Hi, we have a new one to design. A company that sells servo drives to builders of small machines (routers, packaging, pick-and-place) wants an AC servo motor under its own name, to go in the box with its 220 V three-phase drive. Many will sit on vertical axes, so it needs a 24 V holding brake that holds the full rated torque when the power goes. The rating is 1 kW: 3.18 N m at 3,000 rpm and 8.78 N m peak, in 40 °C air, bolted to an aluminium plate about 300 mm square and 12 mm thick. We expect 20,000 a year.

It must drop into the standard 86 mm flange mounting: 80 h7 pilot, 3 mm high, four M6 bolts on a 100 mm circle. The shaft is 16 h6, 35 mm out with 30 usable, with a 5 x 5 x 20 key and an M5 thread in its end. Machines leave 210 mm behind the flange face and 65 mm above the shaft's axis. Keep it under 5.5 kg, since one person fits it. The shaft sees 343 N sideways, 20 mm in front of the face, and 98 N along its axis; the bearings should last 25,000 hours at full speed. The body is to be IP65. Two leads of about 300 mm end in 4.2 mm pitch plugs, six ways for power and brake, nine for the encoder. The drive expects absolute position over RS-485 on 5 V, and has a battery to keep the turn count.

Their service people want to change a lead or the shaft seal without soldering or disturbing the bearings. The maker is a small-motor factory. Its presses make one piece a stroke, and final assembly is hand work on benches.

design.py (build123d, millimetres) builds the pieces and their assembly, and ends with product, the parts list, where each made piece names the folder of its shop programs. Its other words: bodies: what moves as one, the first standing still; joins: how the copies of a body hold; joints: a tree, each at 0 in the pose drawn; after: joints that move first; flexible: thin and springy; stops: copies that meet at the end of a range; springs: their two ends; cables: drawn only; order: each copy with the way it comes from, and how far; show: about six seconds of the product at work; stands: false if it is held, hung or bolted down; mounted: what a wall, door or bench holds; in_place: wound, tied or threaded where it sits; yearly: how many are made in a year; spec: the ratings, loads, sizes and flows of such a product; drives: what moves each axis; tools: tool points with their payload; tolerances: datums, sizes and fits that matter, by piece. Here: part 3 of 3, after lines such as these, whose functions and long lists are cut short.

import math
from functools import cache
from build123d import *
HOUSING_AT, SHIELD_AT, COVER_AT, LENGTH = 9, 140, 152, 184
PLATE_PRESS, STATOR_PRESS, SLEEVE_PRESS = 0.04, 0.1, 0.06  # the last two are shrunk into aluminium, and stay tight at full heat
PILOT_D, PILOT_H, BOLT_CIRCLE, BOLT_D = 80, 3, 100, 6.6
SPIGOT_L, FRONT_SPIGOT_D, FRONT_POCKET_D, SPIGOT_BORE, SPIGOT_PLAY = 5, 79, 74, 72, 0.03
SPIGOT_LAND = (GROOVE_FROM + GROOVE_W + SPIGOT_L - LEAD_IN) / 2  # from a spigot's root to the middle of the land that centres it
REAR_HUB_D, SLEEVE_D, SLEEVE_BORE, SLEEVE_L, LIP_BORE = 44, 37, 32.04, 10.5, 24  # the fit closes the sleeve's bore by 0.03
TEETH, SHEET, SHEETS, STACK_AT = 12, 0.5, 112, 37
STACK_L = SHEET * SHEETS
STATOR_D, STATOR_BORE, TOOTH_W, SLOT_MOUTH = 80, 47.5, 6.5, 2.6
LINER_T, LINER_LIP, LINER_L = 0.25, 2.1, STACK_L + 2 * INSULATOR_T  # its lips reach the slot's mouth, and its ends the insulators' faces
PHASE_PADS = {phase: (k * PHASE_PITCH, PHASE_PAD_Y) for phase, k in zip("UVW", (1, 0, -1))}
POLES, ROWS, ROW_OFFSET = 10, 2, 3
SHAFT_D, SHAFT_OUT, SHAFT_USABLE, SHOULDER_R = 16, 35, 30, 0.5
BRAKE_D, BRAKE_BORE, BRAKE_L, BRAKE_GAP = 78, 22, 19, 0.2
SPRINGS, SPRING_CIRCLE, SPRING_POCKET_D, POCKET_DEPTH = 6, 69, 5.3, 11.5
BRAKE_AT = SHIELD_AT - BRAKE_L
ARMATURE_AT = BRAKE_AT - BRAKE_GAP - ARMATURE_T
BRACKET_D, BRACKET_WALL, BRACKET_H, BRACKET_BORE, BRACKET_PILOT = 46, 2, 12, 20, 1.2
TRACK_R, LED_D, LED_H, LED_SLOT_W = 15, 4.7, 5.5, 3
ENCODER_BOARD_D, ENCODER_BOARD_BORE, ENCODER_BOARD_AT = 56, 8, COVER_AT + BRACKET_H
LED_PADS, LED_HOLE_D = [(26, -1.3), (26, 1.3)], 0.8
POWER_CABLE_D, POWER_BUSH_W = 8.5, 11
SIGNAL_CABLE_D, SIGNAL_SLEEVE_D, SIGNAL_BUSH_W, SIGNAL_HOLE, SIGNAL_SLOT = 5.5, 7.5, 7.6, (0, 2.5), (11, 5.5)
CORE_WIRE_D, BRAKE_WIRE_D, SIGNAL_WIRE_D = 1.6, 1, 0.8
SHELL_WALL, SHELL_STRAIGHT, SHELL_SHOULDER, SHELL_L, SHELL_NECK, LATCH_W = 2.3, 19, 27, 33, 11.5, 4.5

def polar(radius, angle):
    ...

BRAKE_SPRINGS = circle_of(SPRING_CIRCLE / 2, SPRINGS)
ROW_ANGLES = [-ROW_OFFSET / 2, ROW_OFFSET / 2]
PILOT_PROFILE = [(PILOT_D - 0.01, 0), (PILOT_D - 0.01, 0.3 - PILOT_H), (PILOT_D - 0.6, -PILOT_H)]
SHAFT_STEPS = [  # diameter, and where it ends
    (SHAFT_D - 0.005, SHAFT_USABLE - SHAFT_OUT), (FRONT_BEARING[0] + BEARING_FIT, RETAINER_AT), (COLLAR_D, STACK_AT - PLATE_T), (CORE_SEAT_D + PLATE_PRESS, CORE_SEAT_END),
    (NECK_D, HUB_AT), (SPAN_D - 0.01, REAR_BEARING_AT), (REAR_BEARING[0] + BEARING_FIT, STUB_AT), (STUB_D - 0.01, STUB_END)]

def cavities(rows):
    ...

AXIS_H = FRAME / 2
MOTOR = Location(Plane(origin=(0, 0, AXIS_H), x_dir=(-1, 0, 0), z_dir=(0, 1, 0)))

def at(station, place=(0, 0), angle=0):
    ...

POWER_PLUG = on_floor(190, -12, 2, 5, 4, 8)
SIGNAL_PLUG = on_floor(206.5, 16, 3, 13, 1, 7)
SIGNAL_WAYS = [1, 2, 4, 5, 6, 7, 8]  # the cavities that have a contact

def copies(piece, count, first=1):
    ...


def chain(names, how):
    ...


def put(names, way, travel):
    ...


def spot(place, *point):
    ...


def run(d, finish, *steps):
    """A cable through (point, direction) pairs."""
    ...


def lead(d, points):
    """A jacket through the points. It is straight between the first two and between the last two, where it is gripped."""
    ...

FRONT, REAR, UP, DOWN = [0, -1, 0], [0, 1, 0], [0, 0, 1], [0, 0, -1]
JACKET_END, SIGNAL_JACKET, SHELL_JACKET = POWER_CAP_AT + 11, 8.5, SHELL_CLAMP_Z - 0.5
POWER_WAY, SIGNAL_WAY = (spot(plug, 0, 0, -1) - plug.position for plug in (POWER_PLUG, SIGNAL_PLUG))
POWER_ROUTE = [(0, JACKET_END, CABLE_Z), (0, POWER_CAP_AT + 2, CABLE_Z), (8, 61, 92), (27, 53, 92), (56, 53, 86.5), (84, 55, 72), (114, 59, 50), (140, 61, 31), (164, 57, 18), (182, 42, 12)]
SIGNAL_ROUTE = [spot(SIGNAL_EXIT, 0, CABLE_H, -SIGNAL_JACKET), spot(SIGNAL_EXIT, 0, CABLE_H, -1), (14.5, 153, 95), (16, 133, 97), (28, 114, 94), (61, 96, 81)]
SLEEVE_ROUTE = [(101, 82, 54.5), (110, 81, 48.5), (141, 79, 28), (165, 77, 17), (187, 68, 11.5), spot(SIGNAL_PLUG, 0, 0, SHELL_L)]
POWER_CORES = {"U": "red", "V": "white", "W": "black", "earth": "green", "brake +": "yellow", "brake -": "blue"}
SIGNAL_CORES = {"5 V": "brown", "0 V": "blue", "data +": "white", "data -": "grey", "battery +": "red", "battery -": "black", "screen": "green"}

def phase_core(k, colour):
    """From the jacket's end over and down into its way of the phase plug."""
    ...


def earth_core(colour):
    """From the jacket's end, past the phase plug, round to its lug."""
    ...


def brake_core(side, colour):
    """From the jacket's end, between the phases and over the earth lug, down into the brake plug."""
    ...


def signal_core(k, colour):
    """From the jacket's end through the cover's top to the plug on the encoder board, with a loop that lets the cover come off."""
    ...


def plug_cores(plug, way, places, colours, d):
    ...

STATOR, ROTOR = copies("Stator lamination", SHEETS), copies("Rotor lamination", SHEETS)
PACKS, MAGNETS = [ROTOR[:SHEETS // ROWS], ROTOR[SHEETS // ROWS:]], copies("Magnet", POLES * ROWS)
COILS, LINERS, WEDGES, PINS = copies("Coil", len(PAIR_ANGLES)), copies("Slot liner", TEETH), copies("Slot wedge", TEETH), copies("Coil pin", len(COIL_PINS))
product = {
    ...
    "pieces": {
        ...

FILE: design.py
        "Board screw": {"bought": "TAPPING 2.2x6.5"},
        "Cover screw": {"bought": "ISO4762 M3x30", "finish": "blackened steel"},
        "Earth screw": {"bought": "ISO7045 M3x5"},
        "Power outlet screw": {"bought": "pan head sealing screw M3x12, O-ring under the head", "material": "steel", "finish": "blackened steel", "grams": 0.9,
                               "threads": [{"male": True, "d": 3, "pitch": 0.5, "from": [0, 0, 0], "to": [0, 0, -12]}]},
        "Signal outlet screw": {"bought": "TAPPING 2.2x13", "finish": "blackened steel"},
    },
    "bodies": {
        "frame": ["Housing-1"],
        "rotor": ["Shaft-1", "Key-1", "Circlip-1", "Front bearing inner-1", "Rear bearing inner-1", "Balance plate-1", "Balance plate-2", *ROTOR, *MAGNETS, "Magnet wrap-1",
                  "Hub key-1", "Brake hub-1", "Hub clip-1", "Brake disc-1", "Encoder hub-1", "Code disc-1", "Turn magnet-1", "Hub screw-1"],  # the disc also floats along its hub
        "armature": ["Brake armature-1"],
    },
    "joins": [
        *chain(STATOR, "glue"), *chain(PACKS[0], "glue"), *chain(PACKS[1], "glue"),  # the sheets' bonding varnish, baked in the stacking jig
        *[[sheet, "Housing-1", "press"] for sheet in STATOR],  # the housing is heated to 150 C and shrunk on
        ["Stator pin-1", "Housing-1", "press"],
        *[[sheet, "Shaft-1", "glue"] for sheet in ROTOR],  # each pack slides on whole, keyed by its tabs, and is set in retaining compound
        ["End insulator-1", STATOR[0], "glue"], ["End insulator-2", STATOR[-1], "glue"],  # impregnating varnish
        *[[coil, "End insulator-2", "glue"] for coil in COILS],
        *[[wedge, liner, "glue"] for wedge, liner in zip(WEDGES, LINERS)],
        *[[pin, "End insulator-2", "press"] for pin in PINS],
        *[[pin, COILS[k // 2], "solder"] for k, pin in enumerate(PINS)],
        *[[pin, "Connection board-1", "solder"] for pin in PINS],
        ["Phase socket-1", "Connection board-1", "solder"], ["Phase plug-1", "Phase socket-1", "snap"], ["Board cap-1", STATOR[-1], "glue"],
        # What holds a magnet is its bed of epoxy on the sheets of its row, 290 mm2 in all; the same resin takes tape and plate
        *[[magnet, piece, "glue"] for k, magnet in enumerate(MAGNETS) for piece in ("Magnet wrap-1", f"Balance plate-{k // POLES + 1}")],
        *[[piece, "Shaft-1", "press"] for piece in ("Balance plate-1", "Balance plate-2", "Front bearing inner-1", "Rear bearing inner-1", "Key-1")],
        ["Circlip-1", "Shaft-1", "snap"], ["Hub clip-1", "Shaft-1", "snap"],
        ["Seal case-1", "Front shield-1", "press"],
        ["Bearing sleeve-1", "Rear shield-1", "press"],  # into the warmed shield
        ["Brake coil-1", "Brake bobbin-1", "linked"], ["Brake socket-1", "Brake bobbin-1", "glue"], ["Brake coil-1", "Brake socket-1", "solder"], ["Brake plug-1", "Brake socket-1", "snap"],
        *[["Brake potting-1", piece, "glue"] for piece in ("Brake body-1", "Brake bobbin-1", "Brake coil-1", "Brake socket-1")],
        ["Code disc-1", "Encoder hub-1", "glue"], ["Turn magnet-1", "Code disc-1", "glue"], ["Encoder LED-1", "Encoder bracket-1", "glue"],
        ["Photo chip-1", "Encoder board-1", "solder"], ["Board socket-1", "Encoder board-1", "solder"],
        ["Encoder board-1", "Encoder bracket-1", "glue"],  # once it is aligned
        ["Board plug-1", "Board socket-1", "press"],  # it latches
        # A pull on a lead goes from its crimped ring through the shell to the plug's housing, past the contacts
        *[[f"{end} {piece}", f"{end} shell-1", "glue"] for end in ("Power", "Signal") for piece in ("plug-1", "clamp-2")],
        # The contacts are crimped on their cores, and latch in their cavities by lances
        *[[contact, "Power plug-1", "press"] for contact in copies("Power contact", 6)],
        *[[contact, "Signal plug-1", "press"] for contact in copies("Signal contact", len(SIGNAL_WAYS))],
        ["Caution label-1", "Housing-1", "glue"], ["Serial label-1", "Housing-1", "glue"],
    ],

    "joints": [
        # The coil pulls the armature off the disc, and the springs put it back: it has two places and none between
        {"name": "brake", "type": "slide", "on": "frame", "moves": "armature", "at": [0, ARMATURE_AT, AXIS_H], "axis": REAR, "range": [0, BRAKE_GAP]},
        {"name": "shaft", "type": "hinge", "on": "frame", "moves": "rotor", "at": [0, 0, AXIS_H], "axis": FRONT, "after": {"brake": BRAKE_GAP}},
    ],
    "stops": [
        {"joint": "brake", "at": 0, "between": ["Brake armature-1", "Brake disc-1"]},
        {"joint": "brake", "at": BRAKE_GAP, "between": ["Brake armature-1", "Brake body-1"]},
    ],
    "springs": [{"copy": copy, "from": ["frame", list(at(BRAKE_AT + POCKET_DEPTH, p).position)], "to": ["armature", list(at(BRAKE_AT - BRAKE_GAP, p).position)]}
                for copy, p in zip(copies("Brake spring", SPRINGS), BRAKE_SPRINGS)],
    "drives": [{"joint": "shaft", "by": ["Coil-1", "Magnet-1"], "rated": 3.18, "peak": 8.78, "speed": 18000, "brake": True}],
    "tools": [{"on": "Shaft-1", "at": [0, -20, AXIS_H], "payload_kg": 35}],
    # Rails, all from the drive in its own cabinet, which has the fuses, the current limit, the brake's suppressor and the stop circuit:
    #   three phases, 200 V class, 4.25 A rated and 12.4 A peak: power plug 1 to 3, 0.75 mm2 cores, phase plug and socket, connection board, six pairs of coils in star
    #   earth: power plug 4, ring lug on bare metal of the housing
    #   24 V, 0.53 A, from the drive's brake output: power plug 5 and 6, brake plug and socket, brake coil; without it the springs hold the shaft
    #   5 V, 0.1 A, and 3.6 V from the drive's battery: signal plug, encoder board, LED; the position returns on the RS-485 pair
    "cables": [
        lead(POWER_CABLE_D, [*POWER_ROUTE, spot(POWER_PLUG, 0, 0, SHELL_L), spot(POWER_PLUG, 0, 0, SHELL_JACKET)]),
        lead(SIGNAL_CABLE_D, [*SIGNAL_ROUTE, *SLEEVE_ROUTE, spot(SIGNAL_PLUG, 0, 0, SHELL_JACKET)]),
        lead(SIGNAL_SLEEVE_D, [*SLEEVE_ROUTE, spot(SIGNAL_PLUG, 0, 0, SHELL_SHOULDER + 1)]),
        *[phase_core(k, POWER_CORES[phase]) for k, phase in enumerate(PHASE_PADS)],
        earth_core(POWER_CORES["earth"]), brake_core(1, POWER_CORES["brake +"]), brake_core(-1, POWER_CORES["brake -"]),
        *[signal_core(k, colour) for k, colour in enumerate(SIGNAL_CORES.values())],
        *[run(0.6, colour, (at(COVER_AT + BRACKET_WALL + 1, (TRACK_R + LED_D / 2, y / 2)).position, (-1, 0, 0)), (at(COVER_AT + BRACKET_WALL + 1, (BRACKET_D / 2, y / 2)).position, (-1, 0, 0)),
              (at(COVER_AT + BRACKET_WALL + 4, (x, y)).position, REAR), (at(ENCODER_BOARD_AT, (x, y)).position, REAR)) for (x, y), colour in zip(LED_PADS, ("black plastic", "red plastic"))],  # cathode, anode
        *plug_cores(POWER_PLUG, POWER_WAY, cavities(2), POWER_CORES, CORE_WIRE_D),
        *plug_cores(SIGNAL_PLUG, SIGNAL_WAY, [cavities(3)[k] for k in SIGNAL_WAYS], SIGNAL_CORES, SIGNAL_WIRE_D),
    ],
    "order": [
        {"group": "star board", "steps": [{"put": ["Connection board-1"]}, put("Phase socket-1", REAR, 6)]},
        {"group": "stator", "steps": [
            {"put": STATOR[:1]}, *[put(sheet, REAR, 3) for sheet in STATOR[1:]],
            put(LINERS, REAR, LINER_L + 2), put("End insulator-1", FRONT, 6), put("End insulator-2", REAR, 6), put(PINS, REAR, 8),
            {"put": COILS, "in_place": "wound"}, put(WEDGES, FRONT, LINER_L + 10), put("@star board", REAR, 8), put("Board cap-1", REAR, 20)]},
        {"group": "nose", "steps": [
            {"put": ["Front shield-1"]}, put("Front O-ring-1", REAR, 15), put(["Front bearing inner-1", "Front bearing outer-1"], REAR, 20),
            put("Bearing retainer-1", REAR, 5), put(copies("Retainer screw", 3), REAR, 15)]},
        *[{"group": f"pack {k}", "steps": [{"put": pack[:1]}, *[put(sheet, way, 3) for sheet in pack[1:]]]} for k, (pack, way) in enumerate(zip(PACKS, (REAR, FRONT)), 1)],
        {"group": "brake coil", "steps": [{"put": ["Brake bobbin-1"]}, {"put": ["Brake coil-1"], "in_place": "wound"}, put("Brake socket-1", UP, 10)]},
        # A square gauge centres the disc while the three screws are tightened, and the springs then keep it there
        {"group": "brake", "steps": [
            {"put": ["Brake body-1"]}, put("@brake coil", FRONT, 20), {"put": ["Brake potting-1"], "in_place": "poured"},
            put(copies("Brake spring", SPRINGS), FRONT, 20), put("Brake armature-1", FRONT, 10), put(copies("Brake spacer", 3), FRONT, 10),
            put("Brake disc-1", FRONT, 10), put("Brake plate-1", FRONT, 10), put(copies("Brake screw", 3), FRONT, 25)]},
        {"group": "tail", "steps": [{"put": ["Rear shield-1"]}, put("Bearing sleeve-1", FRONT, 20), put("Rear O-ring-1", FRONT, 10), put("Wave washer-1", FRONT, 20)]},
        {"group": "rotor", "steps": [
            {"put": ["Shaft-1"]}, put("Balance plate-1", REAR, 130), put("@pack 1", REAR, 130), put("@pack 2", REAR, 100), put("Balance plate-2", REAR, 75),
            *[put(magnet, list(spot(MOTOR, *polar(1, ROW_ANGLES[k // POLES] + 360 / POLES * k), 0) - MOTOR.position), 10) for k, magnet in enumerate(MAGNETS)],
            {"put": ["Magnet wrap-1"], "in_place": "wound"}, put("Hub key-1", UP, 10), put("Brake hub-1", REAR, 60), put("Hub clip-1", REAR, 50),
            # A sleeve through the seal's seat presses the front bearing on by its inner ring, while a tube over the stub backs the shaft's shoulder
            put("@nose", FRONT, 65), put("Circlip-1", FRONT, 50)]},
        # The disc is centred by its track, on a spindle, before its glue sets
        {"group": "code wheel", "steps": [{"put": ["Encoder hub-1"]}, put("Code disc-1", REAR, 6), put("Turn magnet-1", REAR, 6)]},
        {"group": "reader", "steps": [{"put": ["Encoder board-1"]}, put("Photo chip-1", FRONT, 5), put("Board socket-1", REAR, 5)]},
        {"group": "power shell", "steps": [{"put": ["Power shell-1"]}, put("Power clamp-2", list(POWER_WAY), 30)]},
        {"group": "signal shell", "steps": [{"put": ["Signal shell-1"]}, put("Signal clamp-2", list(SIGNAL_WAY), 30)]},
        {"group": "power end", "steps": [
            {"put": ["Power plug-1"]}, put(copies("Power contact", 6), list(-POWER_WAY), 20), put("@power shell", list(-POWER_WAY), 15)]},
        {"group": "signal end", "steps": [
            {"put": ["Signal plug-1"]}, put(copies("Signal contact", len(SIGNAL_WAYS)), list(-SIGNAL_WAY), 20), put("@signal shell", list(-SIGNAL_WAY), 15)]},
        {"group": "wound housing", "steps": [{"put": ["Housing-1"]}, put("@stator", REAR, 120), put("Stator pin-1", UP, 8)]},
        # The shaft stands on its output end, in a collet that keeps it upright against the magnets' pull, until the rear shield is on
        {"put": ["@rotor"]}, put("@wound housing", REAR, 180), put(copies("Front screw", 4), FRONT, 20),
        # The brake goes in with its socket toward the window, and the shaft is turned until the disc takes the hub
        # The rear bearing is pressed on by its inner ring, against the shaft's output end, and the shield's sleeve then slides over it
        put("@brake", REAR, 60), put(["Rear bearing inner-1", "Rear bearing outer-1"], REAR, 30), put("@tail", REAR, 35), put(copies("Brake mount screw", 3), REAR, 25),
        put(copies("Rear screw", 4), REAR, 25), put(["Seal case-1", "Seal lip-1"], FRONT, 45),
        put("Encoder bracket-1", REAR, 14), put(copies("Bracket screw", 3), REAR, 22), put("Encoder LED-1", REAR, 15), put("@code wheel", REAR, 18), put("@reader", REAR, 10),
        # A feeler gauge under the board sets the disc's gap; the board is shifted until the chip's signals are even, and the rotor's zero is stored
        put("Hub screw-1", UP, 25), put(copies("Board screw", 3), REAR, 12), put("Board plug-1", REAR, 8),
        put("Cover gasket-1", REAR, 25), put("Encoder cover-1", REAR, 25), put(copies("Cover screw", 4), REAR, 45),
        put("Signal gasket-1", UP, 5), put(["Signal bush-1", "Signal clamp-1"], UP, 10), put("Signal outlet-1", UP, 15), put(copies("Signal outlet screw", 2), UP, 22),
        # The power lead is plugged in and earthed in the open, and its outlet comes down over it last
        put("Power gasket-1", UP, 8), put(["Phase plug-1", "Brake plug-1"], UP, 16), put("Earth lug-1", UP, 5), put("Lock washer-1", UP, 5), put("Earth screw-1", UP, 10),
        put(["Power bush-1", "Power clamp-1"], UP, 10), put("Power outlet-1", UP, 15), put(copies("Power outlet screw", 4), UP, 22),
        put("@power end", UP, 20), put("@signal end", UP, 25), put("Key-1", UP, 10), put("Caution label-1", [1, 0, 0], 5), put("Serial label-1", UP, 5),
    ],
    "show": [
        {"move": {"brake": BRAKE_GAP}, "seconds": 0.3},
        {"move": {"shaft": 90}, "seconds": 0.7}, {"move": {"shaft": 180}, "seconds": 0.7}, {"move": {"shaft": -90}, "seconds": 1.2},
        {"move": {"shaft": 1080}, "seconds": 2.8},
        {"move": {"brake": 0}, "seconds": 0.3},
    ],
    # Stator and sleeve stay tight in their hot aluminium seats, and the rear bearing floats in the cold sleeve
    # The spigots keep both bearings on the stator's axis; the pilot is 80 h7, and the shaft end 16 h6
    "tolerances": {
        "Housing": {"features": [{"at": [0, 0, STACK_AT - HOUSING_AT + STACK_L / 2], "d": STATOR_D, "size": [-0.02, 0]},
                                 {"at": [0, 0, SPIGOT_LAND], "d": FRONT_SPIGOT_D, "size": [-0.02, 0]}]},
        "Front shield": {"features": [{"at": [0, 0, HOUSING_AT + SPIGOT_LAND], "d": FRONT_SPIGOT_D - SPIGOT_PLAY, "size": [-0.015, 0.01]},
                                      {"at": [0, 0, -PILOT_H / 2], "d": PILOT_PROFILE[0][0], "size": [-0.02, 0.01]}]},
        "Shaft": {"features": [{"at": [0, 0, SHAFT_USABLE / 2 - SHAFT_OUT], "d": SHAFT_STEPS[0][0], "size": [-0.006, 0.005]}]},
        "Stator lamination": {"features": [{"at": [0, 0, SHEET / 2], "d": STATOR_D + STATOR_PRESS, "size": [-0.01, 0.01]}]},
        "Rear shield": {"features": [{"at": [0, 0, SLEEVE_L / 2], "d": SLEEVE_D, "size": "H6"},
                                     {"at": [0, 0, -SPIGOT_LAND], "d": STATOR_D - SPIGOT_PLAY, "size": [-0.015, 0.01]}]},
        "Bearing sleeve": {"features": [{"at": [0, 0, SLEEVE_L / 2], "d": d, "size": band} for d, band in ((SLEEVE_D + SLEEVE_PRESS, "js6"), (SLEEVE_BORE, "H6"))]},
    },
    "stands": False,
    "mounted": ["Front shield-1"],  # bolted to its machine by the flange
    "spec": {
        "grams": 4600,
        "volts": 220, "watts": 1000, "ip": 65,  # the body's number: the plugs are unsealed
        "mates": [["Front shield-1", "PCD 100"], ["Shaft-1", "M5"]],
        "loads": [{"on": "Shaft-1", "newtons": 343, "way": DOWN, "at": [0, -20, AXIS_H]}, {"on": "Shaft-1", "newtons": 98, "way": REAR, "at": [0, -SHAFT_OUT, AXIS_H]},
                  {"joint": "shaft", "newton_metres": 8.78}],
    },
}
